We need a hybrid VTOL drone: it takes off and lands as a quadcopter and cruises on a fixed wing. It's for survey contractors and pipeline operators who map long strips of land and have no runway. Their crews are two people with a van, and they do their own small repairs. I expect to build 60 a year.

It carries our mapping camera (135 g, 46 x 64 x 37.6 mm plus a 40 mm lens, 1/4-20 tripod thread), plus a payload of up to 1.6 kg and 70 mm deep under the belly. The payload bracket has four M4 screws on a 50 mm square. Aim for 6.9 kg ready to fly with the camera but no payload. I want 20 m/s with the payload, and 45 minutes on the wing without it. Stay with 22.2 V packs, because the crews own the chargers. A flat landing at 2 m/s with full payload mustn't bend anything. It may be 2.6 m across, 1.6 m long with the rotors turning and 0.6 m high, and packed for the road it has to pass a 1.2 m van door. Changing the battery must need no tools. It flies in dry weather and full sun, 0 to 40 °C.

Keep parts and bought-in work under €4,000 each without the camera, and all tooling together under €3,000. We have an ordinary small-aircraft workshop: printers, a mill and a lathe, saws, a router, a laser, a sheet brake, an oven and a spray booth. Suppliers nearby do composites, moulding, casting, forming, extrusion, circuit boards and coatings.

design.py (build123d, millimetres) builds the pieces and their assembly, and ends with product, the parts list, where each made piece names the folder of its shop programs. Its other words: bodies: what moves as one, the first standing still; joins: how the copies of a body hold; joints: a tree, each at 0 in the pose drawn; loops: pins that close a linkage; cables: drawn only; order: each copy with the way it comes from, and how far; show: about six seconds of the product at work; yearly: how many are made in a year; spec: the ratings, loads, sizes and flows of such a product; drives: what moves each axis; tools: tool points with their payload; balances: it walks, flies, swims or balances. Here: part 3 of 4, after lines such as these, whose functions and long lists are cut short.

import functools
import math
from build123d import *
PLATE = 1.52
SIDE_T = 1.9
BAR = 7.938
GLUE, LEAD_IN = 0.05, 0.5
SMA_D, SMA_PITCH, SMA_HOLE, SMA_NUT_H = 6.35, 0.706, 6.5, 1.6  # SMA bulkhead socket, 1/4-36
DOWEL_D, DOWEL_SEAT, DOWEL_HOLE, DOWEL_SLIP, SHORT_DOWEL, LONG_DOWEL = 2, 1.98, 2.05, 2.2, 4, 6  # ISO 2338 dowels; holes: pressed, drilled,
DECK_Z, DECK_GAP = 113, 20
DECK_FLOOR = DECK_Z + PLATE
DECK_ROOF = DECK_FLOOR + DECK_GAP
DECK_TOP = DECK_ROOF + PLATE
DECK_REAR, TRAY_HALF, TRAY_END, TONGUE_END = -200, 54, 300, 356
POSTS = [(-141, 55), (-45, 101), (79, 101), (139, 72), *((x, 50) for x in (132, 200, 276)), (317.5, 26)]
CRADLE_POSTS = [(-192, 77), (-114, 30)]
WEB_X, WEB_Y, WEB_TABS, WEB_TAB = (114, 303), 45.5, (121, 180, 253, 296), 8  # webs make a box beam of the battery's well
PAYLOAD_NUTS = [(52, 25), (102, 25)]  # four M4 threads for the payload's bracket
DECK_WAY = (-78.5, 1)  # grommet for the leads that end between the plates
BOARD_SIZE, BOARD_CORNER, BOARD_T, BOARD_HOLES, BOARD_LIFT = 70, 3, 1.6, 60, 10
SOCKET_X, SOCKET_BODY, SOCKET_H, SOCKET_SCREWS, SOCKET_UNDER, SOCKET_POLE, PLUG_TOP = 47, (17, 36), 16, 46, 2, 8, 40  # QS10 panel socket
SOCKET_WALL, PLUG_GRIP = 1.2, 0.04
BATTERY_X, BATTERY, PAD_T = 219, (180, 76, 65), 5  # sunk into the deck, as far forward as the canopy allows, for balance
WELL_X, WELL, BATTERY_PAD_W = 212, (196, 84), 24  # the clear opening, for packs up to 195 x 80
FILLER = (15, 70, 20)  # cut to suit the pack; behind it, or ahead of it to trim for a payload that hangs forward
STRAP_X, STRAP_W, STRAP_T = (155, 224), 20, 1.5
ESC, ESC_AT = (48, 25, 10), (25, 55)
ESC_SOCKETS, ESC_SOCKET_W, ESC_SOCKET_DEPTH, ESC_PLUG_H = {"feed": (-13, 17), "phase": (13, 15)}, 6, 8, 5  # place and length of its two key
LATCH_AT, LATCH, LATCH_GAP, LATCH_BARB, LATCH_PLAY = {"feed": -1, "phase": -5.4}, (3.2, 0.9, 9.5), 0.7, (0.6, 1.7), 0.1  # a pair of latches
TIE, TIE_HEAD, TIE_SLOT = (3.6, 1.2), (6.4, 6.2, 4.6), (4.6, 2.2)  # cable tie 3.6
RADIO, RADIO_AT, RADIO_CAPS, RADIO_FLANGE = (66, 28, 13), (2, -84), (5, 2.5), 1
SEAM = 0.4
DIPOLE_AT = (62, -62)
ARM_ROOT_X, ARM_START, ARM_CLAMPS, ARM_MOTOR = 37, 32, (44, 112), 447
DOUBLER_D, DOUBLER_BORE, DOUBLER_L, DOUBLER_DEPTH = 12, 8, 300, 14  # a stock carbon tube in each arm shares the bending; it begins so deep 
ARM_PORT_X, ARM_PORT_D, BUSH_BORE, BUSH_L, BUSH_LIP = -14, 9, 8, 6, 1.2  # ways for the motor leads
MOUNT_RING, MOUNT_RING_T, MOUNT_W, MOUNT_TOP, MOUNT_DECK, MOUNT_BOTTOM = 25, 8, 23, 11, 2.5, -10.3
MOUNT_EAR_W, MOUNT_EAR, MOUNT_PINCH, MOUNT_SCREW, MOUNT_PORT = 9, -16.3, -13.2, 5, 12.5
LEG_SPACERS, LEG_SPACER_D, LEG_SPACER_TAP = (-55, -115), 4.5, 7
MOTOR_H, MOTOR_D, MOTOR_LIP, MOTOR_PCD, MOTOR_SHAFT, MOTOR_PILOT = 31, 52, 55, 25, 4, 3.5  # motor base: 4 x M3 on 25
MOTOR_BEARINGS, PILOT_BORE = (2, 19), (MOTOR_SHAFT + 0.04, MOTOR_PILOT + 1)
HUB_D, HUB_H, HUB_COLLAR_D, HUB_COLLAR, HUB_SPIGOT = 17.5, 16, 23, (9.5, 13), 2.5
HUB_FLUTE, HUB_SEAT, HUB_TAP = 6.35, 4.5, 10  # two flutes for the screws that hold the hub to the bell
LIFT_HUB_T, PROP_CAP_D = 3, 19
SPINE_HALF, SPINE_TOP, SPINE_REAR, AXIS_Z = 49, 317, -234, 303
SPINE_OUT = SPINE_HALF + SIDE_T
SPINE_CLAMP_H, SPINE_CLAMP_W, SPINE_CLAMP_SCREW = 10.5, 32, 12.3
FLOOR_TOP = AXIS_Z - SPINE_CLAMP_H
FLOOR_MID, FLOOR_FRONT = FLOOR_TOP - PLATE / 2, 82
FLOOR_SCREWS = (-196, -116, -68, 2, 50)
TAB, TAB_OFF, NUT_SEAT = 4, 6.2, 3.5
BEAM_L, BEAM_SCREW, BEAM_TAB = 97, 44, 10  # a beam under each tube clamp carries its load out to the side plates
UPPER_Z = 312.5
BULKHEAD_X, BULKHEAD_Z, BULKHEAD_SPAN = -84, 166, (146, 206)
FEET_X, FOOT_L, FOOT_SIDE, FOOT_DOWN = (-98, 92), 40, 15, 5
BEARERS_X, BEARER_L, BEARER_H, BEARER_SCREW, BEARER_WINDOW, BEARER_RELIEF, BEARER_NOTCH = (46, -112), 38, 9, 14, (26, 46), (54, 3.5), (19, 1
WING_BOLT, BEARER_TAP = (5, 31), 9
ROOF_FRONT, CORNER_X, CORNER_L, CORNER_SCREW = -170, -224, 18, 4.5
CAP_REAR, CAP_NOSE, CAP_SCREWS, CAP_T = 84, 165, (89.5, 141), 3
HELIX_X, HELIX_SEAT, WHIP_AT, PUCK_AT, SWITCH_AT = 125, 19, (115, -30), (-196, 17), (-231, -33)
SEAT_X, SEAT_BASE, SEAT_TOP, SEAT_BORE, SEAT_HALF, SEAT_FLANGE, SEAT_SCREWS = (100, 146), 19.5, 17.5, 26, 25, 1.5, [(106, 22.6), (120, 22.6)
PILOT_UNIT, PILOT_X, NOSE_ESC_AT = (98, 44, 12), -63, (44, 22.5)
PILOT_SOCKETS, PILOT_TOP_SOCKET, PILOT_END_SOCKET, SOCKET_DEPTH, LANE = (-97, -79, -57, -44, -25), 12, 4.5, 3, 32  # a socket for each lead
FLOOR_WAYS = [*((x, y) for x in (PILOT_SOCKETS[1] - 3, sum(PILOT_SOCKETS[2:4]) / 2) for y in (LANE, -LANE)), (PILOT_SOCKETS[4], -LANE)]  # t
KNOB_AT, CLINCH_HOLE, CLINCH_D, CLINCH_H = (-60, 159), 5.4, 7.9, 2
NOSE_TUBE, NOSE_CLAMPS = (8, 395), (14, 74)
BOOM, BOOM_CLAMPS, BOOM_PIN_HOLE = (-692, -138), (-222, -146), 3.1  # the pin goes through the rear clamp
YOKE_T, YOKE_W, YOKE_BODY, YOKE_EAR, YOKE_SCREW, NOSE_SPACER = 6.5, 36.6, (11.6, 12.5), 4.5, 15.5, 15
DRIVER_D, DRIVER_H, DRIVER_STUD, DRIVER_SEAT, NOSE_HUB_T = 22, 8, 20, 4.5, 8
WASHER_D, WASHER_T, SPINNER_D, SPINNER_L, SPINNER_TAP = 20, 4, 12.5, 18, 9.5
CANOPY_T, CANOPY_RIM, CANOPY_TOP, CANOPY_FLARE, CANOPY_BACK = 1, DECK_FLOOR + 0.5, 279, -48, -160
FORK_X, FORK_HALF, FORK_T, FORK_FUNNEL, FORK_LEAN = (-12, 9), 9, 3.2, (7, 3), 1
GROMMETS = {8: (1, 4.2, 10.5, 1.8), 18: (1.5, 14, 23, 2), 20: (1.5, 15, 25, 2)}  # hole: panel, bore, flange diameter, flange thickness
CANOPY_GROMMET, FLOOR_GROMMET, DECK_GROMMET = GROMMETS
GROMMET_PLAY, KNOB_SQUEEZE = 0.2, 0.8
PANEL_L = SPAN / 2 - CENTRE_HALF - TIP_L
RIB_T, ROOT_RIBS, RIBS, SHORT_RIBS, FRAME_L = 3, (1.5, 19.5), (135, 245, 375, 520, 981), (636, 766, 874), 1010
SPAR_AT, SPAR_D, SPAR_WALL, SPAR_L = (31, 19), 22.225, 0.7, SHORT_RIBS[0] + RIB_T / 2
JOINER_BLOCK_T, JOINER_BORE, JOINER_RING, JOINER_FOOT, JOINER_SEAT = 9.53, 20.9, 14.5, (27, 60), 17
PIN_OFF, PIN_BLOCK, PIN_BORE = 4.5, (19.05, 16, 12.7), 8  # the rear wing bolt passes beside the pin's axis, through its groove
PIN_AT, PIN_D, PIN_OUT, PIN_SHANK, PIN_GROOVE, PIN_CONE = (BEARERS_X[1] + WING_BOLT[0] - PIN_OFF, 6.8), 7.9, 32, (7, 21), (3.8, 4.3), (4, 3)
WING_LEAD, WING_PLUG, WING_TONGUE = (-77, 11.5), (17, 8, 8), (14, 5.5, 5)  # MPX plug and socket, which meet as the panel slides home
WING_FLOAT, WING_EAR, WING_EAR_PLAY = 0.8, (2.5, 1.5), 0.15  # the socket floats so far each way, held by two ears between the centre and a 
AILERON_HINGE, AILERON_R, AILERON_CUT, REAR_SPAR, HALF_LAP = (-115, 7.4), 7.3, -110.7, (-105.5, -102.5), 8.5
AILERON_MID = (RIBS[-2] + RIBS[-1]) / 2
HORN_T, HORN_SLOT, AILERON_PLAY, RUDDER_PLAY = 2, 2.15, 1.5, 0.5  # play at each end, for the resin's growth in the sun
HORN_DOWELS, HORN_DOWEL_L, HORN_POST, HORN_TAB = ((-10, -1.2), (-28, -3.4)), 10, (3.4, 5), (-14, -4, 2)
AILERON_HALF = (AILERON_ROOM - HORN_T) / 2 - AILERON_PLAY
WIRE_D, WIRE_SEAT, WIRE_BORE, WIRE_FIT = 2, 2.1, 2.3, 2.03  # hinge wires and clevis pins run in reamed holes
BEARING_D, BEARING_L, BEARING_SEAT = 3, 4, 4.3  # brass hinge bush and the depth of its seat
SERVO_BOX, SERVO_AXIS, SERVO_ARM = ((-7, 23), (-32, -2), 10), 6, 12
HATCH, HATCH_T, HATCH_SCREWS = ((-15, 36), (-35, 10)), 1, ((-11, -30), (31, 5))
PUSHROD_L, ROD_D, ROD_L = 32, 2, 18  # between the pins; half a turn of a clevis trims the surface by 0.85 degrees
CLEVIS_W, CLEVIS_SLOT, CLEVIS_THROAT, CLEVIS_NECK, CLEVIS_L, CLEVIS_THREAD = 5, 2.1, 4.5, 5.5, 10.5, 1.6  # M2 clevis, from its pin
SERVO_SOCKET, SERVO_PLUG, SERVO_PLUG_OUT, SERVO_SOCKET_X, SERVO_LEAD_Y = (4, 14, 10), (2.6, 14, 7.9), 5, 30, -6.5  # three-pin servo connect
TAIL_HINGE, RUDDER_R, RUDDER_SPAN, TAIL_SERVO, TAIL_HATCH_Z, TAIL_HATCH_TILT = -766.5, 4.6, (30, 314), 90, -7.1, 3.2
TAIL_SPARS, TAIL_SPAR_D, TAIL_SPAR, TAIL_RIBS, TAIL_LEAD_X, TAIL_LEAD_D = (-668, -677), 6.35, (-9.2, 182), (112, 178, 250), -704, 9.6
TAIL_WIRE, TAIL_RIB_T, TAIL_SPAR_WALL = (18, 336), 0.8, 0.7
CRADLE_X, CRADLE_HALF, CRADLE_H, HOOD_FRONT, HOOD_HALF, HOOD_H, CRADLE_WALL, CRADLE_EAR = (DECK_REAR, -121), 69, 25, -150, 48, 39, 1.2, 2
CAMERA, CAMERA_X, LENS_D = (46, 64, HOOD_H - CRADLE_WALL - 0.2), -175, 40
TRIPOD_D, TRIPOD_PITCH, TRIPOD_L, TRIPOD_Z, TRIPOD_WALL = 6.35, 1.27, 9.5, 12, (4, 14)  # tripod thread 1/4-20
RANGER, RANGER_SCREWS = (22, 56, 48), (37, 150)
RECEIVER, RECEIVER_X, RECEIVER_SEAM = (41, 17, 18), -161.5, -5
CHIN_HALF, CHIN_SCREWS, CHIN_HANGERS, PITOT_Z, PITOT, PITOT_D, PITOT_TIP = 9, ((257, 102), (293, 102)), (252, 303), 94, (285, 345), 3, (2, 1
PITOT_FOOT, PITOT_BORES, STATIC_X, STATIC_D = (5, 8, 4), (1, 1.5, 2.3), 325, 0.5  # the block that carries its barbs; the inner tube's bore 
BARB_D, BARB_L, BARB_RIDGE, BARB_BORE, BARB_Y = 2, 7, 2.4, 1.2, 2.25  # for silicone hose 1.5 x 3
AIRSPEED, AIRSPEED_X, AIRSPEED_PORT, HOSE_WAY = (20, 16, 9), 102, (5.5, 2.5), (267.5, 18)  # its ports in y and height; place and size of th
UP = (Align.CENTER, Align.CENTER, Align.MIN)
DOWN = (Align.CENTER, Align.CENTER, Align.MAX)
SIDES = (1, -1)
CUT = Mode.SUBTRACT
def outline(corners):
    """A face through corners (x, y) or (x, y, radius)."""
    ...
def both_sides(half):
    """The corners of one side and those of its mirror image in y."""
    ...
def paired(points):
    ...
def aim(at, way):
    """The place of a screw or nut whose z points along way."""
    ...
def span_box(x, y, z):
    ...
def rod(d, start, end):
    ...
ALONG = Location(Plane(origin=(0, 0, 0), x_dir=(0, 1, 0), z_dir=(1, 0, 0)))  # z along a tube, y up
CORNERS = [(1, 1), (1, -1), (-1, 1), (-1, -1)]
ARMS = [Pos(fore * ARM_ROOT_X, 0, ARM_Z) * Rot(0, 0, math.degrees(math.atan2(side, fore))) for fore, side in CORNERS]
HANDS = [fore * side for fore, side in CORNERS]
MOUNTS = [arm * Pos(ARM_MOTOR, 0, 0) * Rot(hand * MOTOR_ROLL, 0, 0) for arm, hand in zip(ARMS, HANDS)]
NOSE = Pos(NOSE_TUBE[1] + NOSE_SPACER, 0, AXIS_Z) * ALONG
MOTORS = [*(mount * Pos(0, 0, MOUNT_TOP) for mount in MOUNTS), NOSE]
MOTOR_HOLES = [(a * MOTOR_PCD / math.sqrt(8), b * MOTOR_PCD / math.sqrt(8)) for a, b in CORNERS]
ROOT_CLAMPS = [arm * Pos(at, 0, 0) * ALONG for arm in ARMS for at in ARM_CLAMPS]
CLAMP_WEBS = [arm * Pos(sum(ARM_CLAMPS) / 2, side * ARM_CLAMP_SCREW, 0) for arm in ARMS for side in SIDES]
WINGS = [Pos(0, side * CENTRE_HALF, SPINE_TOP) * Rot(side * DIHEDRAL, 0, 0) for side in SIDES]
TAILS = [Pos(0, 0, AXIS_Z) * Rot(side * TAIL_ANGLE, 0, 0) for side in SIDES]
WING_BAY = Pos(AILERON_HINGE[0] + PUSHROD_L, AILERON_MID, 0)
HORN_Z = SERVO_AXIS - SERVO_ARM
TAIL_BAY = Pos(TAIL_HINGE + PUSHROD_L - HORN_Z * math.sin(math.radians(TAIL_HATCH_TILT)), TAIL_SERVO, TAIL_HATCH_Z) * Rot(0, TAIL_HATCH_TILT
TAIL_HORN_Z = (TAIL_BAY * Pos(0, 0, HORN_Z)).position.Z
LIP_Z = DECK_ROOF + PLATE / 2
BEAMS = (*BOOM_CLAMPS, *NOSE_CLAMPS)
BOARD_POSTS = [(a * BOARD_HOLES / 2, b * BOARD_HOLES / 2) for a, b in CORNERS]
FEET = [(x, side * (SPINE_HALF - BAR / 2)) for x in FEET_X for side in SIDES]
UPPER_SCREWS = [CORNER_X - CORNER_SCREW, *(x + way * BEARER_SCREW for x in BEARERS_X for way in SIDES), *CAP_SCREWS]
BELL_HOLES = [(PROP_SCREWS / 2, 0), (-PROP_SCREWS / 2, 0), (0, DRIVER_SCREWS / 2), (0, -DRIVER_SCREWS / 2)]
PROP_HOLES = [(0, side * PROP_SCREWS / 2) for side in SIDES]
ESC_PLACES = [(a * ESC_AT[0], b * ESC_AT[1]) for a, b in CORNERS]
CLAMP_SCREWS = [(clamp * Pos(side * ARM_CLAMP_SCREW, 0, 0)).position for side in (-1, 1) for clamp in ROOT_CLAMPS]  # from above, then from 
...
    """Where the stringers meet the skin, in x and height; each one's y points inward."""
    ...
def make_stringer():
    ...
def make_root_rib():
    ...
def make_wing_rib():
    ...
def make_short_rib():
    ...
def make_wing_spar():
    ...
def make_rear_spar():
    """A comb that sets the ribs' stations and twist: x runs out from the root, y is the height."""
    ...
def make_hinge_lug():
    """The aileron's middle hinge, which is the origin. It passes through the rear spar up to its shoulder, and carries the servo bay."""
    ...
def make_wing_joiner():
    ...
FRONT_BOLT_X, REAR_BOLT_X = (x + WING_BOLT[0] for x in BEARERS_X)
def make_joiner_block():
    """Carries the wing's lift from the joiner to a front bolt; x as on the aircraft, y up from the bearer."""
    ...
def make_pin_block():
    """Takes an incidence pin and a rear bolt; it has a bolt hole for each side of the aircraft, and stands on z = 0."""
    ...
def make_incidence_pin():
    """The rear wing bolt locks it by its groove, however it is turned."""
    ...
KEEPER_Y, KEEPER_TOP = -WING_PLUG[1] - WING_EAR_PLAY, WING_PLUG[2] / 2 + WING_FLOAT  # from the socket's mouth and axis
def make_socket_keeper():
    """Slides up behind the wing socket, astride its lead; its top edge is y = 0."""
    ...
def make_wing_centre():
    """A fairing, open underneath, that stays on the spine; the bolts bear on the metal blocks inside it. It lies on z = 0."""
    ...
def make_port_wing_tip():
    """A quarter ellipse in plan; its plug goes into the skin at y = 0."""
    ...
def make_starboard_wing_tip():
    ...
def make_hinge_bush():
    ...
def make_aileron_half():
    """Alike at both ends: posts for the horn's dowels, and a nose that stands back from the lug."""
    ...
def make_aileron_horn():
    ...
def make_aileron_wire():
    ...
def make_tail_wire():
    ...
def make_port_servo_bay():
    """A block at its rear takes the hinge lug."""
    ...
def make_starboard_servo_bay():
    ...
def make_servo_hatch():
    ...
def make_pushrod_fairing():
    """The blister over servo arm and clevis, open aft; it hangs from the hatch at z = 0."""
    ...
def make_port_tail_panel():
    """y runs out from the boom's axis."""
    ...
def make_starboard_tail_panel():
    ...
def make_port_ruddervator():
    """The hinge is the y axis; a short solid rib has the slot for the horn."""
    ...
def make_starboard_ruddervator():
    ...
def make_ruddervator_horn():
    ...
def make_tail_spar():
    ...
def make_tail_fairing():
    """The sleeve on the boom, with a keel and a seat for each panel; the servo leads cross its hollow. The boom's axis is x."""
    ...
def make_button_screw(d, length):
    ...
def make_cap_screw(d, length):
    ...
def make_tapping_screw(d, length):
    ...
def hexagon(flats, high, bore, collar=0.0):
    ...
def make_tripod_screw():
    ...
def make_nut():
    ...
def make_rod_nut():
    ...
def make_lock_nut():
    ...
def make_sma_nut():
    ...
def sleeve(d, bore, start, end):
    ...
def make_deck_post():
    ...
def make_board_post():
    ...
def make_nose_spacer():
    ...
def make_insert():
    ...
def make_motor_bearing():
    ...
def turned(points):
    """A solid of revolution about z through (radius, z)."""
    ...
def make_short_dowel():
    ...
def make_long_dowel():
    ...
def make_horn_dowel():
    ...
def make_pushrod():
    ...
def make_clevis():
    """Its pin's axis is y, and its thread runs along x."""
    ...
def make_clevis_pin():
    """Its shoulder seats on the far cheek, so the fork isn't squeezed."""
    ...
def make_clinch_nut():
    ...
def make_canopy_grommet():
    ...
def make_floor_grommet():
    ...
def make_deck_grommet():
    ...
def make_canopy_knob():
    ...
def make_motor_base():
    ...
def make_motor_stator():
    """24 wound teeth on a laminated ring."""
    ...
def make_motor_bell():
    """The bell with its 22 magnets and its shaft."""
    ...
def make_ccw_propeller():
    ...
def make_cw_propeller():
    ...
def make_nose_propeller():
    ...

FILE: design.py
def make_servo_case():
    """The output's axis is y."""
    x, y, high = SERVO_BOX
    with BuildPart() as part:
        add(span_box(x, y, (-high / 2, high / 2)))
        chamfer(part.edges().filter_by(Axis.Z), 1)
        add(rod(5.04, (0, 0, 0), (0, -7, 0)), mode=CUT)
    return part.part


def make_servo_arm():
    with BuildPart() as part:
        with BuildSketch(Plane.XZ):
            add(outline([(-3.6, 0), (3.6, 0), (2.2, -SERVO_ARM), (-2.2, -SERVO_ARM)]))
            Circle(3.6)
            with Locations((0, -SERVO_ARM)):
                Circle(2.2)
                Circle(WIRE_FIT / 2, mode=CUT)
        extrude(amount=HORN_T / 2, both=True)
        add(rod(5, (0, 0, 0), (0, -6.95, 0)))
    return part.part


def case(size, radius):
    with BuildPart() as part:
        Box(*size, align=UP)
        fillet(part.edges().filter_by(Axis.Z), radius)
    return part.part


def seam(x, width, high):
    """The groove round a case where its shells meet."""
    with BuildPart(mode=Mode.PRIVATE) as part, Locations((x, 0, high / 2)):
        Box(SEAM, width, high)
        Box(SEAM, width - 2 * SEAM, high - 2 * SEAM, mode=CUT)
    return part.part


def make_servo_socket():
    """Its mouth is y = 0."""
    with BuildPart() as part:
        Box(*SERVO_SOCKET, align=(Align.CENTER, Align.MAX, Align.CENTER))
        Box(SERVO_PLUG[0] - PLUG_GRIP, 2 * (SERVO_PLUG[1] - SERVO_PLUG_OUT), SERVO_PLUG[2] - PLUG_GRIP, mode=CUT)
    return part.part


def make_servo_plug():
    with BuildPart() as part:
        with Locations((0, SERVO_PLUG_OUT, 0)):
            Box(*SERVO_PLUG, align=(Align.CENTER, Align.MAX, Align.CENTER))
    return part.part


def make_wing_socket():
    """Its mouth is y = 0."""
    (wide, long, deep), (ear, thick) = WING_TONGUE, WING_EAR
    with BuildPart() as part:
        Box(*WING_PLUG, align=(Align.CENTER, Align.MAX, Align.CENTER))
        Box(wide - PLUG_GRIP, 2 * long + 0.4, deep - PLUG_GRIP, mode=CUT)
        chamfer(part.faces().sort_by(Axis.Y)[-1].inner_wires()[0].edges(), WING_FLOAT)
        with Locations((0, -WING_PLUG[1], 0)):
            Box(WING_PLUG[0] + 2 * ear, thick, WING_PLUG[2], align=(Align.CENTER, Align.MIN, Align.CENTER))
    return part.part


def make_wing_plug():
    """Its shoulder is y = 0."""
    with BuildPart() as part:
        Box(*WING_TONGUE, align=(Align.CENTER, Align.MAX, Align.CENTER))
        chamfer(part.faces().sort_by(Axis.Y)[0].edges(), 2 * LEAD_IN)
        Box(*WING_PLUG, align=(Align.CENTER, Align.MIN, Align.CENTER))
    return part.part


def make_battery():
    with BuildPart() as part:
        Box(*BATTERY, align=UP)
        fillet(part.edges().filter_by(Axis.X), 4)
    return part.part


def make_battery_strap():
    """Round the battery and the plate under it, whose top is z = 0."""
    def band(out):
        half, top = BATTERY[1] / 2 + out, PAD_T + BATTERY[2] + out
        return outline([(-half, -PLATE - out, 0.1 + out), (half, -PLATE - out, 0.1 + out), (half, top, 4 + out), (-half, top, 4 + out)])

    with BuildPart() as part:
        extrude(Plane.YZ * (band(STRAP_T) - band(0)), amount=STRAP_W / 2, both=True)
    return part.part


def make_power_socket():
    with BuildPart() as part:
        with BuildSketch():
            RectangleRounded(SOCKET_BODY[0] + 2, SOCKET_SCREWS + 8, 4)
            with Locations(*paired([(0, SOCKET_SCREWS / 2)])):
                Circle(1.6, mode=CUT)
        extrude(amount=2.5)
        with Locations((0, 0, -SOCKET_UNDER)):
            Box(*SOCKET_BODY, SOCKET_H + SOCKET_UNDER, align=UP)
        with Locations((0, 0, 2)):
            Box(*(size - 2 * SOCKET_WALL for size in SOCKET_BODY), SOCKET_H, align=UP, mode=CUT)
    return part.part


def make_battery_plug():
    with BuildPart() as part:
        Box(*(size - 2 * SOCKET_WALL + PLUG_GRIP for size in SOCKET_BODY), SOCKET_H - 2, align=UP)
        with Locations((0, 0, SOCKET_H - 2)):
            Box(*SOCKET_BODY, PLUG_TOP - SOCKET_H, align=UP)
    return part.part


def keyed(kind, grip=0.0):
    """The outline of a controller's socket: two corners are cut off."""
    (x, length), half = ESC_SOCKETS[kind], (ESC_SOCKET_W + grip) / 2
    start, end = x - (length + grip) / 2, x + (length + grip) / 2
    return outline(both_sides([(start, half), (end - 1.5, half), (end, half - 1.5)]))


LATCH_IN, LATCH_OUT = (ESC_SOCKET_W / 2 + LATCH_GAP + thick for thick in (0, LATCH[1]))
LATCH_ROOT = ESC[2] + ESC_PLUG_H - 1
LATCH_TIP = LATCH_ROOT - LATCH[2]


def make_motor_controller():
    """Beside each socket lie two slots, with a ledge for the plug's latches."""
    wide, (barb, ramp), play = LATCH[0] + 4 * LATCH_PLAY, LATCH_BARB, LATCH_PLAY
    with BuildPart() as part:
        add(case(ESC, 2))
        with Locations(*((0, side * 8.5, ESC[2]) for side in SIDES)), GridLocations(0, 3.5, 1, 2):
            Box(ESC[0], 2, 2, align=DOWN, mode=CUT)
        for kind, (x, _) in ESC_SOCKETS.items():
            extrude(Pos(0, 0, ESC[2]) * keyed(kind), amount=-ESC_SOCKET_DEPTH, mode=CUT)
            with Locations((x + LATCH_AT[kind], 0, LATCH_TIP - 2 * play)):
                Box(wide, 2 * (LATCH_OUT + play), ESC[2], align=UP, mode=CUT)
                Box(wide, 2 * (LATCH_OUT + barb + play), ramp + 3 * play, align=UP, mode=CUT)
    return part.part


def controller_plug(kind):
    """Placed as its controller is; its wires leave the cap to either side, and its latches hang from the cap's top."""
    (x, length), (barb, ramp), top = ESC_SOCKETS[kind], LATCH_BARB, ESC[2] + ESC_PLUG_H
    latch = [(ESC_SOCKET_W / 2, top), (ESC_SOCKET_W / 2, LATCH_ROOT), (LATCH_IN, LATCH_ROOT), (LATCH_IN, LATCH_TIP), (LATCH_OUT, LATCH_TIP), (LATCH_OUT + barb, LATCH_TIP + ramp), (LATCH_OUT, LATCH_TIP + ramp), (LATCH_OUT, top)]
    with BuildPart() as part:
        extrude(Pos(0, 0, ESC[2]) * keyed(kind, -LATCH_PLAY), amount=0.2 - ESC_SOCKET_DEPTH)
        with Locations((x, 0, ESC[2])):
            Box(length + 1, ESC_SOCKET_W + 2, ESC_PLUG_H, align=UP)
        with Locations(*((x + LATCH_AT[kind], side * LATCH_OUT, ESC[2]) for side in SIDES)):
            Box(LATCH[0] + 0.6, 2 * (LATCH[1] + LATCH_GAP), ESC_PLUG_H, align=UP, mode=CUT)
        with BuildSketch(Plane.YZ.offset(x + LATCH_AT[kind])):
            for side in SIDES:
                add(outline([(side * y, z) for y, z in latch]))
        extrude(amount=LATCH[0] / 2, both=True)
    return part.part


def make_feed_plug():
    return controller_plug("feed")


def make_phase_plug():
    return controller_plug("phase")


def make_cable_tie():
    """Round a controller and the plate under it, whose top is z = 0; the head lies beyond the plate."""
    def band(out):
        half, top = ESC[1] / 2 + out, ESC[2] + out
        return outline([(-half, -PLATE - out, 0.05 + out), (half, -PLATE - out, 0.05 + out), (half, top, 0.05 + out), (-half, top, 0.05 + out)])

    with BuildPart() as part:
        extrude(Plane.YZ * (band(TIE[1]) - band(0)), amount=TIE[0] / 2, both=True)
        with Locations((0, (ESC[1] + TIE[1]) / 2, -PLATE)):
            Box(*TIE_HEAD, align=DOWN)
    return part.part


def make_autopilot():
    with BuildPart() as part:
        add(case(PILOT_UNIT, 4))
        length, width, high = PILOT_UNIT
        with Locations(*((x - PILOT_X, side * width / 2, high / 2) for x in PILOT_SOCKETS for side in SIDES)):
            Box(11, 2 * SOCKET_DEPTH, 4.5, mode=CUT)  # keyed sockets
        with Locations((0, 0, high / 2 + 2)), GridLocations(length, 2 * PILOT_END_SOCKET, 2, 2):
            Box(2 * SOCKET_DEPTH, 8, 4.5, mode=CUT)
        with Locations(*((WING_LEAD[0] - PILOT_X, side * PILOT_TOP_SOCKET, high) for side in SIDES)):
            Box(8, 4.5, 2 * SOCKET_DEPTH, mode=CUT)
    return part.part


def make_radio():
    """A finned body between two end caps; the one at the antenna's plug has a flange."""
    (length, width, high), (rear, front) = RADIO, RADIO_CAPS
    with BuildPart() as part:
        add(case(RADIO, 1.5))
        with Locations((-length / 2, 0, 0)):
            Box(rear, width + 2 * RADIO_FLANGE, high + RADIO_FLANGE, align=(Align.MIN, Align.CENTER, Align.MIN))
        with Locations((-14, 0, high)), GridLocations(4, 0, 6, 1):
            Box(1.6, width, 1.2, align=DOWN, mode=CUT)
        for x in (rear + SEAM / 2 - length / 2, length / 2 - front):
            add(seam(x, width, high), mode=CUT)
        with Locations(*((length / 2 - front / 2, side * width / 2, high / 2) for side in SIDES)):
            Box(front / 2, 2, 3, mode=CUT)  # the front cap's catches
    return part.part


def make_radio_plug():
    return hexagon(5, 8, 1.2)


def make_receiver():
    with BuildPart() as part:
        Box(*RECEIVER, align=UP)
        chamfer(part.edges().filter_by(Axis.Z).group_by(Axis.X)[-1], 5)
        fillet(part.edges().filter_by(Axis.Z).group_by(Axis.X)[0], 1)
        add(seam(RECEIVER_SEAM, *RECEIVER[1:]), mode=CUT)
    return part.part


def hose_barb():
    """It stands on z = 0."""
    r, ridge = BARB_D / 2, BARB_RIDGE / 2
    return turned([(BARB_BORE / 2, 0), (r, 0), (r, BARB_L - 2.5), (ridge, BARB_L - 2.5), (r - 0.2, BARB_L), (BARB_BORE / 2, BARB_L)])


def make_airspeed_sensor():
    """Total pressure comes to its port barb, static pressure to the starboard one."""
    with BuildPart() as part:
        add(case(AIRSPEED, 1))
        for side in SIDES:
            add(aim((AIRSPEED[0] / 2, side * AIRSPEED_PORT[0], AIRSPEED_PORT[1]), (1, 0, 0)) * hose_barb())
    return part.part


def make_pitot_tube():
    """Along x from its foot. The inner tube leads from the tip to the port barb, the room round it from the static holes to the starboard one."""
    length, (tip, tip_l), (bore, inner, outer), static = PITOT[1] - PITOT[0], PITOT_TIP, PITOT_BORES, STATIC_X - PITOT[0]
    with BuildPart() as part:
        add(ALONG * turned([(0, 0), (PITOT_D / 2, 0), (PITOT_D / 2, length - tip_l - 1), (tip / 2, length - tip_l), (tip / 2, length), (0, length)]))
        Box(*PITOT_FOOT, align=(Align.MIN, Align.CENTER, Align.CENTER))
        add(rod(bore, (0.7, 0, 0), (length, 0, 0)), mode=CUT)
        add(ALONG * sleeve(outer, inner, 3, static + 1), mode=CUT)
        for turn in range(45, 360, 90):
            add(Rot(turn, 0, 0) * rod(STATIC_D, (static, 0, bore), (static, 0, PITOT_D)), mode=CUT)
        for side, x, start in ((1, 1.3, 0), (-1, 3.7, bore)):
            add(aim((0, side * BARB_Y, 0), (-1, 0, 0)) * hose_barb())
            add(rod(BARB_BORE, (0, side * BARB_Y, 0), (x + 0.6, side * BARB_Y, 0)), mode=CUT)
            add(rod(0.8, (x, side * start, 0), (x, side * BARB_Y, 0)), mode=CUT)
    return part.part


TRIPOD_SOCKET = ((CAMERA[0] / 2, 0, TRIPOD_Z), (CAMERA[0] / 2 - 6.5, 0, TRIPOD_Z))


def make_camera():
    """It lies on z = 0 and looks down."""
    with BuildPart() as part:
        add(case(CAMERA, 3))
        Cylinder(LENS_D / 2, DECK_TOP - DECK_Z, align=DOWN)
        with Locations((0, 0, DECK_Z - DECK_TOP)):
            Cone(15, 10, 3, align=UP, mode=CUT)
        add(rod(TRIPOD_D, *TRIPOD_SOCKET), mode=CUT)
    return part.part


def make_rangefinder():
    """Its back, with two ears, is x = 0."""
    with BuildPart() as part:
        Box(*RANGER, align=(Align.MAX, Align.CENTER, Align.MIN))
        fillet(part.edges().filter_by(Axis.Z).group_by(Axis.X)[0], 6)
        with BuildSketch(Plane.YZ):
            with Locations((0, RANGER_SCREWS[1] - DECK_Z)):
                SlotOverall(2 * RANGER_SCREWS[0] + 8, 8)
                with GridLocations(2 * RANGER_SCREWS[0], 0, 2, 1):
                    Circle(1.2, mode=CUT)
        extrude(amount=-1.5)
        with Locations(*paired([(-RANGER[0] / 2, 12)])):
            Cylinder(8.5, 3, align=UP, mode=CUT)
    return part.part


def make_satellite_puck():
    with BuildPart() as part:
        add(turned([(0, 0), (23.5, 0), (24.5, 1), (24.5, 10, 1.5), (12, 14, 50), (0, 14)]))
        with PolarLocations(24, 1, start_angle=-50):
            Box(10, 8, 3.5, align=UP)  # lug for a lead
        with PolarLocations(24, 1, start_angle=-90):
            add(case((12, 14, 11), 2))  # connector housing
        with PolarLocations(23.5, 3, start_angle=45, angular_range=270):
            Cylinder(2.5, 10.5, align=UP)  # bosses of the case's screws
    return part.part


def make_arming_switch():
    with BuildPart() as part:
        add(case((16, 9, 4), 1))
        with Locations((1, 0, 4)):
            Cylinder(2.5, 3.5, align=UP)
    return part.part


def make_sma_socket():
    """Its flange bears on z = 0 from below."""
    with BuildPart() as part:
        with BuildSketch():
            RegularPolygon(4, 6, major_radius=False)
        extrude(amount=-2)
        Cylinder(2.2, 6, align=DOWN)
        Cylinder(SMA_D / 2, 9.5, align=UP)
    return part.part


def make_helix_antenna():
    """It stands on its seat at z = 0."""
    return turned([(5, 0), (13, 0), (13, 46, 1), (0, 46), (0, 7), (SMA_D / 2, 7), (SMA_D / 2, 2), (5, 2)])


def make_whip_antenna():
    """It stands on its socket's nut at z = 0."""
    return turned([(SMA_D / 2, 0), (4.8, 0), (4.8, 12), (4, 61, 3), (1.3, 64), (1.3, 163), (2.8, 165, 2), (2.8, 175.4, 2), (0, 175.4), (0, 5.5), (SMA_D / 2, 5.5)])


def make_dipole_plug():
    with BuildPart() as part:
        with BuildSketch():
            RegularPolygon(3.9, 6, major_radius=False, rotation=30)
        extrude(amount=8)
        Cylinder(SMA_D / 2, 6.8, align=UP, mode=CUT)
    return part.part


def make_dipole():
    """It hangs from z = 0."""
    drop = -46
    with BuildPart() as part:
        add(rod(2.5, (0, 0, 0), (0, 0, -19)))
        add(rod(3.6, (0, 0, -19), (0, 0, drop)))
        for d, start, end in ((3, -73, -60), (2, -60, -22), (3.8, -22, 5), (7.5, 5, 22)):
            add(rod(d, (start, 0, drop), (end, 0, drop)))
    return part.part


# ---------------------------------------------------------------- assembly
UPRIGHT = Rot(90, 0, 0)  # a plate drawn in x and height
FLIP = Rot(180, 0, 0)
X, Y, Z = Vector(1, 0, 0), Vector(0, 1, 0), Vector(0, 0, 1)


def sided(place, side):
    """A port place, or its counterpart to starboard."""
    at = place.position
    return Location((at.X, side * at.Y, at.Z), place.orientation)


def spanwise(side):
    """Lays a piece's x along the span."""
    return Rot(0, 0, side * 90)


def on_side(x, z, side, y=SPINE_OUT):
    return aim((x, side * y, z), side * Y)


PAIRS = list(zip(WINGS, SIDES))
TAIL_PAIRS = list(zip(TAILS, SIDES))
BAYS = [*((wing * sided(WING_BAY, side), side) for wing, side in PAIRS), *((tail * sided(TAIL_BAY, side), side) for tail, side in TAIL_PAIRS)]
HINGES = [*(wing * Pos(AILERON_HINGE[0], side * AILERON_MID, AILERON_HINGE[1]) for wing, side in PAIRS), *(tail * Pos(TAIL_HINGE, side * TAIL_SERVO, 0) for tail, side in TAIL_PAIRS)]
RODS = [*(wing * Pos(AILERON_HINGE[0] + PUSHROD_L, side * AILERON_MID, HORN_Z) for wing, side in PAIRS), *(tail * Pos(TAIL_HINGE + PUSHROD_L, side * TAIL_SERVO, TAIL_HORN_Z) for tail, side in TAIL_PAIRS)]
BELLS = [motor * Pos(0, 0, MOTOR_H) for motor in MOTORS]
SPINE_CLAMPS = [Pos(x, 0, AXIS_Z) * Rot(0, 0, 180) * ALONG for x in BEAMS]  # their lead-ins face aft
YOKES = [Pos(YOKE_X, 0, AXIS_Z) * ALONG * Rot(0, 0, turn) for turn in (90, -90)]
CONTROLLERS = [*(Pos(*at, DECK_ROOF) * Rot(0, 0, 90 - fore * 90) * FLIP for at, (fore, _) in zip(ESC_PLACES, CORNERS)), Pos(*NOSE_ESC_AT, FLOOR_TOP) * Rot(0, 0, 180)]
TIES = [*(Pos(*at, DECK_ROOF) * Rot(0, 0, 90 - side * 90) * FLIP for at, (_, side) in zip(ESC_PLACES, CORNERS)), Pos(*NOSE_ESC_AT, FLOOR_TOP)]
LINKS = [place * Rot(90 - side * 90, 0, 0) for place, (_, side) in zip(RODS, BAYS)]  # y points outboard
CLEVISES = [link * end for link in LINKS for end in (Rot(0, 180, 0), Pos(-PUSHROD_L, 0, 0))]
SERVO_SOCKET_Y = SERVO_BOX[1][0] + SERVO_SOCKET[1]
SERVO_SOCKETS = [bay * Pos(SERVO_SOCKET_X, side * SERVO_SOCKET_Y, SERVO_AXIS) * Rot(90 - side * 90, 0, 0) for bay, side in BAYS]
WING_SOCKETS = [wing * Pos(WING_LEAD[0], 0, WING_LEAD[1]) * Rot(0, 0, 90 - side * 90) for wing, side in PAIRS]
FLAP_MIDDLES = [*((hinge * Pos(0, way * (AILERON_HALF + HORN_T) / 2, 0), AILERON_HALF) for hinge in HINGES[:2] for way in SIDES),
                *((tail * Pos(TAIL_HINGE, side * sum(RUDDER_SPAN) / 2, 0), RUDDER_SPAN[1] - RUDDER_SPAN[0]) for tail, side in TAIL_PAIRS)]  # with their lengths
HINGE_BUSHES = [middle * aim((0, way * (length / 2 - BEARING_SEAT), 0), way * Y) for middle, length in FLAP_MIDDLES for way in SIDES]
SMA_PLACES = [(Pos(HELIX_X, 0, SPINE_TOP + HELIX_SEAT - CAP_T), CAP_T), (Pos(*WHIP_AT, SPINE_TOP - CAP_T), CAP_T), (Pos(*DIPOLE_AT, DECK_FLOOR) * FLIP, PLATE)]
BOARD_Z = DECK_TOP + BOARD_LIFT
BATTERY_Z = DECK_FLOOR + PAD_T
GROMMET_LIP = GROMMETS[CANOPY_GROMMET][3]
CANOPY_SEAT = SPINE_OUT + CLINCH_H + GROMMET_LIP + CANOPY_T

if __name__ == "__main__":
    deck_post, arm_clamp, arm, motor_mount, leg_plate, leg_spacer = make_deck_post(), make_arm_clamp(), make_arm(), make_motor_mount(), make_leg_plate(), make_leg_spacer()
    motor_base, motor_stator, motor_bearing, motor_bell = make_motor_base(), make_motor_stator(), make_motor_bearing(), make_motor_bell()
    prop_hub, prop_cap, ccw_propeller, cw_propeller = make_prop_hub(), make_prop_cap(), make_ccw_propeller(), make_cw_propeller()
    side_plate, foot_block, corner_block, wing_bearer = make_side_plate(), make_foot_block(), make_corner_block(), make_wing_bearer()
    boom_clamp, nose_clamp, short_dowel, long_dowel, horn_dowel = make_boom_clamp(), make_nose_clamp(), make_short_dowel(), make_long_dowel(), make_horn_dowel()
    floor_beam, well_web, battery_pad, arm_bush = make_floor_beam(), make_well_web(), make_battery_pad(), make_arm_bush()
    arm_doubler, port_bush, socket_keeper, clamp_web = make_arm_doubler(), make_port_bush(), make_socket_keeper(), make_clamp_web()
    motor_yoke, nose_spacer, board_post = make_motor_yoke(), make_nose_spacer(), make_board_post()
    wing_rib, short_rib, wing_spar, rear_spar, incidence_pin = make_wing_rib(), make_short_rib(), make_wing_spar(), make_rear_spar(), make_incidence_pin()
    aileron_half, aileron_horn, aileron_wire, tail_wire, tail_spar = make_aileron_half(), make_aileron_horn(), make_aileron_wire(), make_tail_wire(), make_tail_spar()
    servo_case, servo_arm, servo_hatch, pushrod, pushrod_fairing = make_servo_case(), make_servo_arm(), make_servo_hatch(), make_pushrod(), make_pushrod_fairing()
    clevis, clevis_pin, rod_nut, servo_socket, servo_plug = make_clevis(), make_clevis_pin(), make_rod_nut(), make_servo_socket(), make_servo_plug()
    root_rib, stringer, hinge_lug, ruddervator_horn, joiner_block, pin_block = make_root_rib(), make_stringer(), make_hinge_lug(), make_ruddervator_horn(), make_joiner_block(), make_pin_block()
    wing_socket, wing_plug, feed_plug, phase_plug, cable_tie, canopy_fork = make_wing_socket(), make_wing_plug(), make_feed_plug(), make_phase_plug(), make_cable_tie(), make_canopy_fork()
    nut, lock_nut, insert, clinch_nut, canopy_knob = make_nut(), make_lock_nut(), make_insert(), make_clinch_nut(), make_canopy_knob()
    canopy_grommet, floor_grommet, hinge_bush = make_canopy_grommet(), make_floor_grommet(), make_hinge_bush()
    motor_controller, receiver, chin_plate, battery_strap, sma_socket, sma_nut = make_motor_controller(), make_receiver(), make_chin_plate(), make_battery_strap(), make_sma_socket(), make_sma_nut()
    button, cap, tapping = make_button_screw, make_cap_screw, make_tapping_screw

    assembly = Compound(children=[
        Pos(0, 0, DECK_Z) * make_bottom_plate(),  # Bottom plate-1
        Pos(0, 0, DECK_ROOF) * make_top_plate(),  # Top plate-1
        *[Pos(0, side * WEB_Y, DECK_FLOOR) * UPRIGHT * well_web for side in SIDES],  # Well web
        *[web * UPRIGHT * clamp_web for web in CLAMP_WEBS],  # Clamp web
        Pos(*DECK_WAY, DECK_TOP) * make_deck_grommet(),  # Deck grommet-1
        *[Pos(x, y, DECK_FLOOR) * deck_post for x, y in paired(POSTS + CRADLE_POSTS)],  # Deck post
        *[aim((x, y, DECK_Z), -Z) * button(3, 8) for x, y in paired(POSTS + CRADLE_POSTS)],  # Post screw
        *[Pos(x, y, DECK_TOP) * button(3, 8) for x, y in paired(POSTS)],  # Post screw
        *[Pos(x, y, DECK_TOP + CRADLE_EAR) * button(3, 10) for x, y in paired(CRADLE_POSTS)],  # Cradle screw
        *[clamp * Rot(0, 0, turn) * arm_clamp for turn in (0, 180) for clamp in ROOT_CLAMPS],  # Arm clamp
        *[Pos(p.X, p.Y, DECK_TOP) * button(3, 20) for p in CLAMP_SCREWS[:len(ROOT_CLAMPS)]],  # Clamp screw
        *[aim((p.X, p.Y, DECK_Z), -Z) * button(3, 20) for p in CLAMP_SCREWS[len(ROOT_CLAMPS):]],  # Clamp screw
        *[root * Pos(ARM_MOTOR, 0, 0) * arm for root in ARMS],  # Arm
        *[root * Pos(ARM_START + DOUBLER_DEPTH, 0, 0) * ALONG * arm_doubler for root in ARMS],  # Arm doubler
        *[root * Pos(ARM_START, 0, 0) * ALONG * arm_bush for root in ARMS],  # Arm bush
        *[root * Pos(ARM_MOTOR + ARM_PORT_X, 0, 0) * port_bush for root in ARMS],  # Port bush
        *[mount * motor_mount for mount in MOUNTS],  # Motor mount
        *[Pos(clamp.position.X, clamp.position.Y, DECK_Z) * long_dowel for clamp in ROOT_CLAMPS[::2]],  # Long dowel
        *[mount * aim((-MOUNT_RING, hand * MOUNT_W / 2, 0), -hand * Y) * long_dowel for mount, hand in zip(MOUNTS, HANDS)],  # Long dowel
        *[yoke * aim((0, YOKE_BODY[1], 0), -Y) * long_dowel for yoke in YOKES],  # Long dowel
        *[Pos(clamp.position.X, clamp.position.Y, DECK_Z) * short_dowel for clamp in ROOT_CLAMPS[1::2]],  # Short dowel
        *[Pos(x, 0, FLOOR_TOP - PLATE) * short_dowel for x in NOSE_CLAMPS],  # Short dowel
        Pos(NOSE_CLAMPS[0], 0, AXIS_Z + SPINE_CLAMP_H - SHORT_DOWEL) * short_dowel,  # Short dowel-7
        *[mount * aim((way * MOUNT_RING, MOUNT_EAR_W / 2, MOUNT_PINCH), Y) * cap(2.5, 8) for mount in MOUNTS for way in SIDES],  # Pinch screw
        *[yoke * aim((-YOKE_SCREW, YOKE_EAR, 0), Y) * cap(2.5, 8) for yoke in YOKES],  # Pinch screw
        *[mount * aim((x, y, MOUNT_TOP - MOUNT_DECK), -Z) * button(3, 6) for mount in MOUNTS for x, y in MOTOR_HOLES],  # Motor screw
        *[mount * Pos(0, side * (MOUNT_W + SIDE_T) / 2 + SIDE_T / 2, 0) * UPRIGHT * leg_plate for mount in MOUNTS for side in SIDES],  # Leg plate
        *[mount * Pos(0, MOUNT_W / 2, z) * UPRIGHT * leg_spacer for mount in MOUNTS for z in LEG_SPACERS],  # Leg spacer
        *[mount * on_side(x, z, side, MOUNT_W / 2 + SIDE_T) * button(2.5, 6) for mount in MOUNTS for side in SIDES
          for x, z in (*((a * MOUNT_RING, b * MOUNT_SCREW) for a, b in CORNERS), *((0, z) for z in LEG_SPACERS))],  # Leg screw
        *[motor * motor_base for motor in (*MOTORS[:4], NOSE * Rot(0, 0, 180))],  # Motor base
        *[motor * motor_stator for motor in MOTORS],  # Motor stator
        *[motor * Pos(0, 0, z) * motor_bearing for motor in MOTORS for z in MOTOR_BEARINGS],  # Motor bearing
        *[motor * motor_bell for motor in MOTORS],  # Motor bell
        *[bell * prop_hub for bell in BELLS[:4]],  # Prop hub
        *[bell * Pos(x, y, HUB_SEAT) * cap(3, 10) for bell in BELLS[:4] for x, y in BELL_HOLES[:2]],  # Hub screw
        *[BELLS[k] * Pos(0, 0, HUB_H) * ccw_propeller for k in (0, 3)],  # CCW propeller
        *[BELLS[k] * Pos(0, 0, HUB_H) * cw_propeller for k in (1, 2)],  # CW propeller
        *[bell * Pos(0, 0, HUB_H + LIFT_HUB_T) * prop_cap for bell in BELLS[:4]],  # Prop cap
        *[bell * Pos(x, y, HUB_H + LIFT_HUB_T + SIDE_T) * button(3, 12) for bell in BELLS[:4] for x, y in PROP_HOLES],  # Prop screw
        *[Pos(x, y, DECK_TOP + BAR / 2) * foot_block for x, y in FEET],  # Foot block
        *[aim((x + way * FOOT_DOWN, y, DECK_ROOF), -Z) * button(3, 8) for x, y in FEET for way in SIDES],  # Foot screw
        *[on_side(x + way * FOOT_SIDE, DECK_TOP + BAR / 2, side) * button(3, 8) for side in SIDES for x in FEET_X for way in SIDES],  # Foot screw
        *[Pos(x, y, DECK_TOP) * board_post for x, y in BOARD_POSTS],  # Board post
        Pos(0, 0, BOARD_Z) * make_power_board(),  # Power board-1
        *[Pos(x, y, BOARD_Z + BOARD_T) * button(3, 6) for x, y in BOARD_POSTS],  # Board screw
        *[aim((x, y, DECK_ROOF), -Z) * button(3, 6) for x, y in BOARD_POSTS],  # Board screw
        *[aim((x, y, DECK_ROOF), -Z) * lock_nut for x, y in paired([(SOCKET_X, SOCKET_SCREWS / 2)])],  # Lock nut
        Pos(SOCKET_X, 0, DECK_TOP) * make_power_socket(),  # Power socket-1
        *[Pos(x, y, DECK_TOP + 2.5) * button(3, 10) for x, y in paired([(SOCKET_X, SOCKET_SCREWS / 2)])],  # Socket screw
        Pos(SOCKET_X, 0, DECK_TOP + 2) * make_battery_plug(),  # Battery plug-1
        *[place * motor_controller for place in CONTROLLERS],  # Motor controller
        *[place * feed_plug for place in CONTROLLERS],  # Feed plug
        *[place * phase_plug for place in CONTROLLERS],  # Phase plug
        *[place * cable_tie for place in TIES],  # Cable tie
        Pos(*RADIO_AT, DECK_ROOF) * FLIP * make_radio(),  # Radio-1
        aim((RADIO_AT[0] - RADIO[0] / 2, RADIO_AT[1], DECK_ROOF - 8), -X) * make_radio_plug(),  # Radio plug-1
        Pos(AIRSPEED_X, 0, DECK_FLOOR) * make_airspeed_sensor(),  # Airspeed sensor-1
        *[Pos(BATTERY_X, side * (BATTERY[1] - 4 - BATTERY_PAD_W) / 2, DECK_FLOOR) * battery_pad for side in SIDES],  # Battery pad
        Pos(WELL_X, 0, DECK_TOP) * make_well_liner(),  # Well liner-1
        Pos(BATTERY_X, 0, BATTERY_Z) * make_battery(),  # Battery-1
        Pos(BATTERY_X - BATTERY[0] / 2, 0, BATTERY_Z + FILLER[2] / 2) * Rot(0, -90, 0) * make_battery_filler(),  # Battery filler-1
        *[Pos(x, 0, DECK_FLOOR) * battery_strap for x in STRAP_X],  # Battery strap
        Pos(CAMERA_X, 0, DECK_TOP) * make_camera(),  # Camera-1
        Pos(0, 0, DECK_TOP) * make_camera_cradle(),  # Camera cradle-1
        aim((CAMERA_X + CAMERA[0] / 2 + TRIPOD_WALL[0], 0, DECK_TOP + TRIPOD_Z), X) * make_tripod_screw(),  # Tripod screw-1
        Pos(DECK_REAR, 0, DECK_Z) * make_rangefinder(),  # Rangefinder-1
        *[aim((DECK_REAR - 1.5, side * RANGER_SCREWS[0], RANGER_SCREWS[1]), -X) * tapping(2.2, 6.5) for side in SIDES],  # Rangefinder screw
        *[Pos(RECEIVER_X, side * (CRADLE_HALF + RECEIVER[1] / 2), DECK_TOP) * receiver for side in SIDES],  # Receiver
        Pos(0, 0, 0) * make_chin_block(),  # Chin block-1
        *[Pos(0, side * (CHIN_HALF + PLATE / 2) + PLATE / 2, 0) * UPRIGHT * chin_plate for side in SIDES],  # Chin plate
        *[on_side(x, z, side, CHIN_HALF + PLATE) * tapping(2.9, 9.5) for side in SIDES for x, z in CHIN_SCREWS],  # Chin screw
        *[Pos(x, 0, DECK_FLOOR) * tapping(2.9, 9.5) for x in CHIN_HANGERS],  # Chin screw
        Pos(PITOT[0], 0, PITOT_Z) * make_pitot_tube(),  # Pitot tube-1
        *[Pos(0, side * (SPINE_HALF + SIDE_T / 2) + SIDE_T / 2, 0) * UPRIGHT * side_plate for side in SIDES],  # Side plate
        Pos(0, 0, FLOOR_MID) * make_spine_floor(),  # Spine floor-1
        Pos(BULKHEAD_X, 0, 0) * Rot(0, -90, 0) * make_bulkhead(),  # Bulkhead-1
        *[on_side(x, z, side) * button(3, 10) for side in SIDES for x, z in (*((x, FLOOR_MID) for x in FLOOR_SCREWS), (BULKHEAD_X, BULKHEAD_Z))],  # Floor screw
        *[Pos(x, side * (SPINE_HALF - NUT_SEAT), FLOOR_MID) * Rot(side * 90, 0, 0) * Rot(0, 0, 90) * nut for side in SIDES for x in FLOOR_SCREWS],  # Nut
        *[Pos(BULKHEAD_X, side * (SPINE_HALF - NUT_SEAT), BULKHEAD_Z) * Rot(side * 90, 0, 0) * nut for side in SIDES],  # Nut
        *[on_side(x, UPPER_Z, side) * button(3, 8) for side in SIDES for x in UPPER_SCREWS],  # Spine screw
        *[Pos(x, 0, SPINE_TOP) * wing_bearer for x in BEARERS_X],  # Wing bearer
        *[Pos(CORNER_X, side * (SPINE_HALF - BAR / 2), CORNER_Z) * corner_block for side in SIDES],  # Corner block
        Pos(0, 0, SPINE_TOP - PLATE) * make_spine_roof(),  # Spine roof-1
        *[Pos(CORNER_X + CORNER_SCREW, side * (SPINE_HALF - BAR / 2), SPINE_TOP) * button(3, 8) for side in SIDES],  # Roof screw
        Pos(*PUCK_AT, SPINE_TOP) * make_satellite_puck(),  # Satellite puck-1
        Pos(*SWITCH_AT, SPINE_TOP) * make_arming_switch(),  # Arming switch-1
        Pos(PILOT_X, 0, FLOOR_TOP) * make_autopilot_pad(),  # Autopilot pad-1
        Pos(PILOT_X, 0, FLOOR_TOP + PAD_T) * make_autopilot(),  # Autopilot-1
        Pos(0, 0, 0) * make_nose_cap(),  # Nose cap-1
        Pos(0, 0, SPINE_TOP) * make_antenna_seat(),  # Antenna seat-1
        *[Pos(x, y, SPINE_TOP + SEAT_FLANGE) * tapping(2.2, 6.5) for x, y in paired(SEAT_SCREWS)],  # Seat screw
        *[on_side(x, UPPER_Z, side, SPINE_HALF) * insert for side in SIDES for x in CAP_SCREWS],  # Insert
        *[place * sma_socket for place, _ in SMA_PLACES],  # SMA socket
        *[place * Pos(0, 0, wall) * sma_nut for place, wall in SMA_PLACES],  # SMA nut
        Pos(HELIX_X, 0, SPINE_TOP + HELIX_SEAT) * make_helix_antenna(),  # Helix antenna-1
        Pos(*WHIP_AT, SPINE_TOP + SMA_NUT_H) * make_whip_antenna(),  # Whip antenna-1
        Pos(*DIPOLE_AT, DECK_Z - SMA_NUT_H) * FLIP * make_dipole_plug(),  # Dipole plug-1
        Pos(*DIPOLE_AT, DECK_Z - SMA_NUT_H - 8) * make_dipole(),  # Dipole-1
        *[Pos(x, y, FLOOR_TOP) * floor_grommet for x, y in FLOOR_WAYS],  # Floor grommet
        *[Pos(x, 0, FLOOR_TOP - PLATE - BAR / 2) * spanwise(1) * floor_beam for x in BEAMS],  # Floor beam
        *[Pos(x, side * BEAM_SCREW, FLOOR_TOP) * button(3, 8) for x in BEAMS for side in SIDES],  # Beam screw
        *[clamp * Rot(0, 0, turn) * boom_clamp for turn in (180, 0) for clamp in SPINE_CLAMPS[:2]],  # Boom clamp
        *[clamp * Rot(0, 0, turn) * nose_clamp for turn in (180, 0) for clamp in SPINE_CLAMPS[2:]],  # Nose clamp
        *[Pos(x, side * SPINE_CLAMP_SCREW, AXIS_Z + SPINE_CLAMP_H) * button(3, 30) for x in BEAMS for side in SIDES],  # Tube bolt
        Pos(BOOM_CLAMPS[0], 0, AXIS_Z + SPINE_CLAMP_H) * button(3, 30),  # Boom pin-1
        Pos(0, 0, AXIS_Z) * make_nose_tube(),  # Nose tube-1
        *[yoke * motor_yoke for yoke in YOKES],  # Motor yoke
        *[NOSE * Pos(x, y, -NOSE_SPACER) * nose_spacer for x, y in MOTOR_HOLES],  # Nose spacer
        *[NOSE * aim((x, y, -NOSE_SPACER - YOKE_T), -Z) * button(3, 25) for x, y in MOTOR_HOLES],  # Nose motor screw
        BELLS[4] * make_prop_driver(),  # Prop driver-1
        *[BELLS[4] * Pos(x, y, DRIVER_SEAT) * cap(3, 10) for x, y in BELL_HOLES[2:]],  # Driver screw
        BELLS[4] * Pos(0, 0, DRIVER_H) * Rot(0, 0, 90) * make_nose_propeller(),  # Nose propeller-1
        BELLS[4] * Pos(0, 0, DRIVER_H + NOSE_HUB_T) * make_prop_washer(),  # Prop washer-1
        BELLS[4] * Pos(0, 0, DRIVER_H + NOSE_HUB_T + WASHER_T) * Rot(0, 0, 90) * make_spinner_nut(),  # Spinner nut-1
        Pos(0, 0, AXIS_Z) * make_boom(),  # Boom-1
        Pos(BOOM[1], 0, AXIS_Z) * ALONG * make_boom_bush(),  # Boom bush-1
        Pos(BOOM_CLAMPS[0], 0, AXIS_Z) * Rot(0, 90, 0) * make_pin_sleeve(),  # Pin sleeve-1
        Pos(0, 0, AXIS_Z) * make_tail_fairing(),  # Tail fairing-1
        *[tail * Pos(x, 0, 0) * spanwise(side) * tail_spar for (tail, side), x in zip(TAIL_PAIRS, TAIL_SPARS)],  # Tail spar
        TAILS[0] * make_port_tail_panel(),  # Port tail panel-1
        TAILS[1] * make_starboard_tail_panel(),  # Starboard tail panel-1
        TAILS[0] * Pos(TAIL_HINGE, 0, 0) * make_port_ruddervator(),  # Port ruddervator-1
        TAILS[1] * Pos(TAIL_HINGE, 0, 0) * make_starboard_ruddervator(),  # Starboard ruddervator-1
        *[hinge * UPRIGHT * ruddervator_horn for hinge in HINGES[2:]],  # Ruddervator horn
        *[tail * Pos(TAIL_HINGE, side * sum(TAIL_WIRE) / 2, 0) * UPRIGHT * tail_wire for tail, side in TAIL_PAIRS],  # Tail wire
        Pos(0, 0, SPINE_TOP) * make_wing_centre(),  # Wing centre-1
        Pos(0, 0, 0) * make_wing_joiner(),  # Wing joiner-1
        *[Pos(0, side * WING_BOLT[1], SPINE_TOP) * UPRIGHT * joiner_block for side in SIDES],  # Joiner block
        *[Pos(PIN_AT[0], side * WING_BOLT[1], SPINE_TOP) * Rot(0, 0, 90 - side * 90) * pin_block for side in SIDES],  # Pin block
        *[place * wing_socket for place in WING_SOCKETS],  # Wing socket
        *[place * Pos(0, KEEPER_Y, KEEPER_TOP) * UPRIGHT * socket_keeper for place in WING_SOCKETS],  # Socket keeper
        *[place * wing_plug for place in WING_SOCKETS],  # Wing plug
        *[Pos(FRONT_BOLT_X, side * WING_BOLT[1], SPINE_TOP + JOINER_SEAT) * cap(4, 25) for side in SIDES],  # Front wing bolt
        *[Pos(REAR_BOLT_X, side * WING_BOLT[1], SPINE_TOP + PIN_BLOCK[2]) * button(4, 20) for side in SIDES],  # Rear wing bolt
        WINGS[0] * make_port_wing_skin(),  # Port wing skin-1
        WINGS[1] * make_starboard_wing_skin(),  # Starboard wing skin-1
        WINGS[0] * Pos(0, PANEL_L, 0) * make_port_wing_tip(),  # Port wing tip-1
        WINGS[1] * Pos(0, -PANEL_L, 0) * make_starboard_wing_tip(),  # Starboard wing tip-1
        *[wing * Pos(SPAR_AT[0], 0, SPAR_AT[1]) * spanwise(side) * wing_spar for wing, side in PAIRS],  # Wing spar
        *[wing * Pos(0, side * y, 0) * UPRIGHT * root_rib for wing, side in PAIRS for y in ROOT_RIBS],  # Root rib
        *[wing * Pos(0, side * y, 0) * UPRIGHT * wing_rib for wing, side in PAIRS for y in RIBS],  # Wing rib
        *[wing * Pos(0, side * y, 0) * UPRIGHT * short_rib for wing, side in PAIRS for y in SHORT_RIBS],  # Short rib
        *[wing * Pos(sum(REAR_SPAR) / 2, 0, 0) * spanwise(side) * UPRIGHT * rear_spar for wing, side in PAIRS],  # Rear spar
        *[wing * Pos(0, side * FRAME_L / 2, 0) * UPRIGHT * seat * stringer for wing, side in PAIRS for seat in stringer_seats()],  # Stringer
        *[wing * on_side(*PIN_AT, side, 0) * incidence_pin for wing, side in PAIRS],  # Incidence pin
        BAYS[0][0] * make_port_servo_bay(),  # Port servo bay-1
        BAYS[1][0] * make_starboard_servo_bay(),  # Starboard servo bay-1
        *[middle * UPRIGHT * aileron_half for middle, _ in FLAP_MIDDLES[:4]],  # Aileron half
        *[place * hinge_bush for place in HINGE_BUSHES],  # Hinge bush
        *[hinge * UPRIGHT * aileron_horn for hinge in HINGES[:2]],  # Aileron horn
        *[hinge * UPRIGHT * Pos(x, y, -HORN_DOWEL_L / 2) * horn_dowel for hinge in HINGES[:2] for x, y in HORN_DOWELS],  # Horn dowel
        *[hinge * UPRIGHT * hinge_lug for hinge in HINGES[:2]],  # Hinge lug
        *[hinge * UPRIGHT * aileron_wire for hinge in HINGES[:2]],  # Aileron wire
        *[bay * Pos(0, 0, SERVO_AXIS) * Rot(90 - side * 90, 0, 0) * servo_case for bay, side in BAYS],  # Servo case
        *[bay * Pos(0, 0, SERVO_AXIS) * Rot(0, 0, 90 - side * 90) * servo_arm for bay, side in BAYS],  # Servo arm
        *[bay * Pos(0, 0, HATCH_T / 2) * Rot(90 - side * 90, 0, 0) * servo_hatch for bay, side in BAYS],  # Servo hatch
        *[bay * aim((x, side * y, 0), -Z) * tapping(2.2, 6.5) for bay, side in BAYS for x, y in HATCH_SCREWS],  # Hatch screw
        *[link * aim(((ROD_L - PUSHROD_L) / 2, 0, 0), X) * pushrod for link in LINKS],  # Pushrod
        *[end * clevis for end in CLEVISES],  # Clevis
        *[end * aim((0, CLEVIS_W / 2, 0), Y) * clevis_pin for end in CLEVISES],  # Clevis pin
        *[end * Pos(CLEVIS_L, 0, 0) * ALONG * rod_nut for end in CLEVISES],  # Rod nut
        *[bay * pushrod_fairing for bay, _ in BAYS],  # Pushrod fairing
        *[place * servo_socket for place in SERVO_SOCKETS],  # Servo socket
        *[place * servo_plug for place in SERVO_SOCKETS],  # Servo plug
        Pos(0, 0, 0) * make_canopy(),  # Canopy-1
        Pos(0, 0, LIP_Z) * make_canopy_catch(),  # Canopy catch-1

        *[Pos(KNOB_AT[0], side * (CANOPY_SEAT - CANOPY_T - 0.15), KNOB_AT[1]) * Rot(side * (FORK_LEAN - 90), 0, 0) * canopy_fork for side in SIDES],  # Canopy fork
        *[on_side(*KNOB_AT, side) * clinch_nut for side in SIDES],  # Clinch nut
        *[Pos(x, y, DECK_FLOOR) * clinch_nut for x, y in paired(PAYLOAD_NUTS)],  # Clinch nut
        *[on_side(*KNOB_AT, side, CANOPY_SEAT) * canopy_grommet for side in SIDES],  # Canopy grommet
        *[on_side(*KNOB_AT, side, CANOPY_SEAT + GROMMET_LIP - KNOB_SQUEEZE) * canopy_knob for side in SIDES],  # Canopy knob
    ])


# ---------------------------------------------------------------- product
def copies(name, *numbers):
    return [f"{name}-{n}" for n in numbers]


def run(name, first, last):
    return copies(name, *range(first, last + 1))


def share(name, k, count):
    """The k-th set of count copies, k from 0."""
    return run(name, k * count + 1, (k + 1) * count)


def point(place, x=0.0, y=0.0, z=0.0):
    return list((place * Pos(x, y, z)).position)


def way(place, direction):
    return list(Vector(point(place, *direction)) - place.position)


def put(names, direction=None, travel=30, **more):
    return {"put": [names] if isinstance(names, str) else names, **({"from": list(direction), "travel": travel} if direction else {}), **more}


def thread(d, start, end, male=False, pitch=None):
    return {"male": male, "d": d, "pitch": pitch or {1.6: 0.35, 2: 0.4, 2.5: 0.45, 3: 0.5, 4: 0.7, 6: 1}[d], "from": list(start), "to": list(end)}


def made(name, material, finish, *threads):
    return {name: {"folder": name.lower().replace(" ", "_"), "material": material, "finish": finish, **({"threads": list(threads)} if threads else {})}}


def unit(name, bought, material, finish, grams, *threads):
    return {name: {"bought": bought, "material": material, "finish": finish, "grams": grams, **({"threads": list(threads)} if threads else {})}}


def standard(bought, finish, *names):
    return {name: {"bought": bought, "finish": finish} for name in names}


ALU, TUBE_ALU, LAMINATE = "aluminium 6061-T6", "aluminium 7075-T6", "phenolic laminate"
CARBON, BRIGHT, WHITE, ENAMEL, DARK, STEEL = "#414244 paint", "aluminium", "white plastic", "white paint", "#3c3d3f plastic", "stainless steel"
MOTOR = "brushless outrunner motor 5208, 400 KV, shaft 4, 22.2 V 40 A"
SERVO = "thin wing servo 30 x 30 x 10, metal gears, 6 V 1.2 A, 0.7 N m"
DIPOLE = "dipole antenna 868 MHz with SMA plug"
RADIO_NAME = "data and video radio 5 V 2 W"
SIDE_NAMES = ["Port", "Starboard"]
ROTORS = ["front port rotor", "front starboard rotor", "rear port rotor", "rear starboard rotor", "nose propeller"]
FLAPS = ["port aileron", "starboard aileron", "port ruddervator", "starboard ruddervator"]
PROPELLERS = ["CCW propeller-1", "CW propeller-1", "CW propeller-2", "CCW propeller-2"]
FLAP_COPIES = [*([f"Aileron horn-{k + 1}", *share("Aileron half", k, 2), *share("Horn dowel", k, 2), *share("Hinge bush", k, 4)] for k in range(2)),
               *([f"{name} ruddervator-1", f"Ruddervator horn-{k + 1}", *share("Hinge bush", k + 4, 2)] for k, name in enumerate(SIDE_NAMES))]
FLAP_SHELLS = [*run("Aileron half", 1, 4), *(f"{name} ruddervator-1" for name in SIDE_NAMES)]
SERVO_RANGES = [22.5, 22.5, 28, 28]  # these give 20 degrees at the ailerons and 25 at the ruddervators
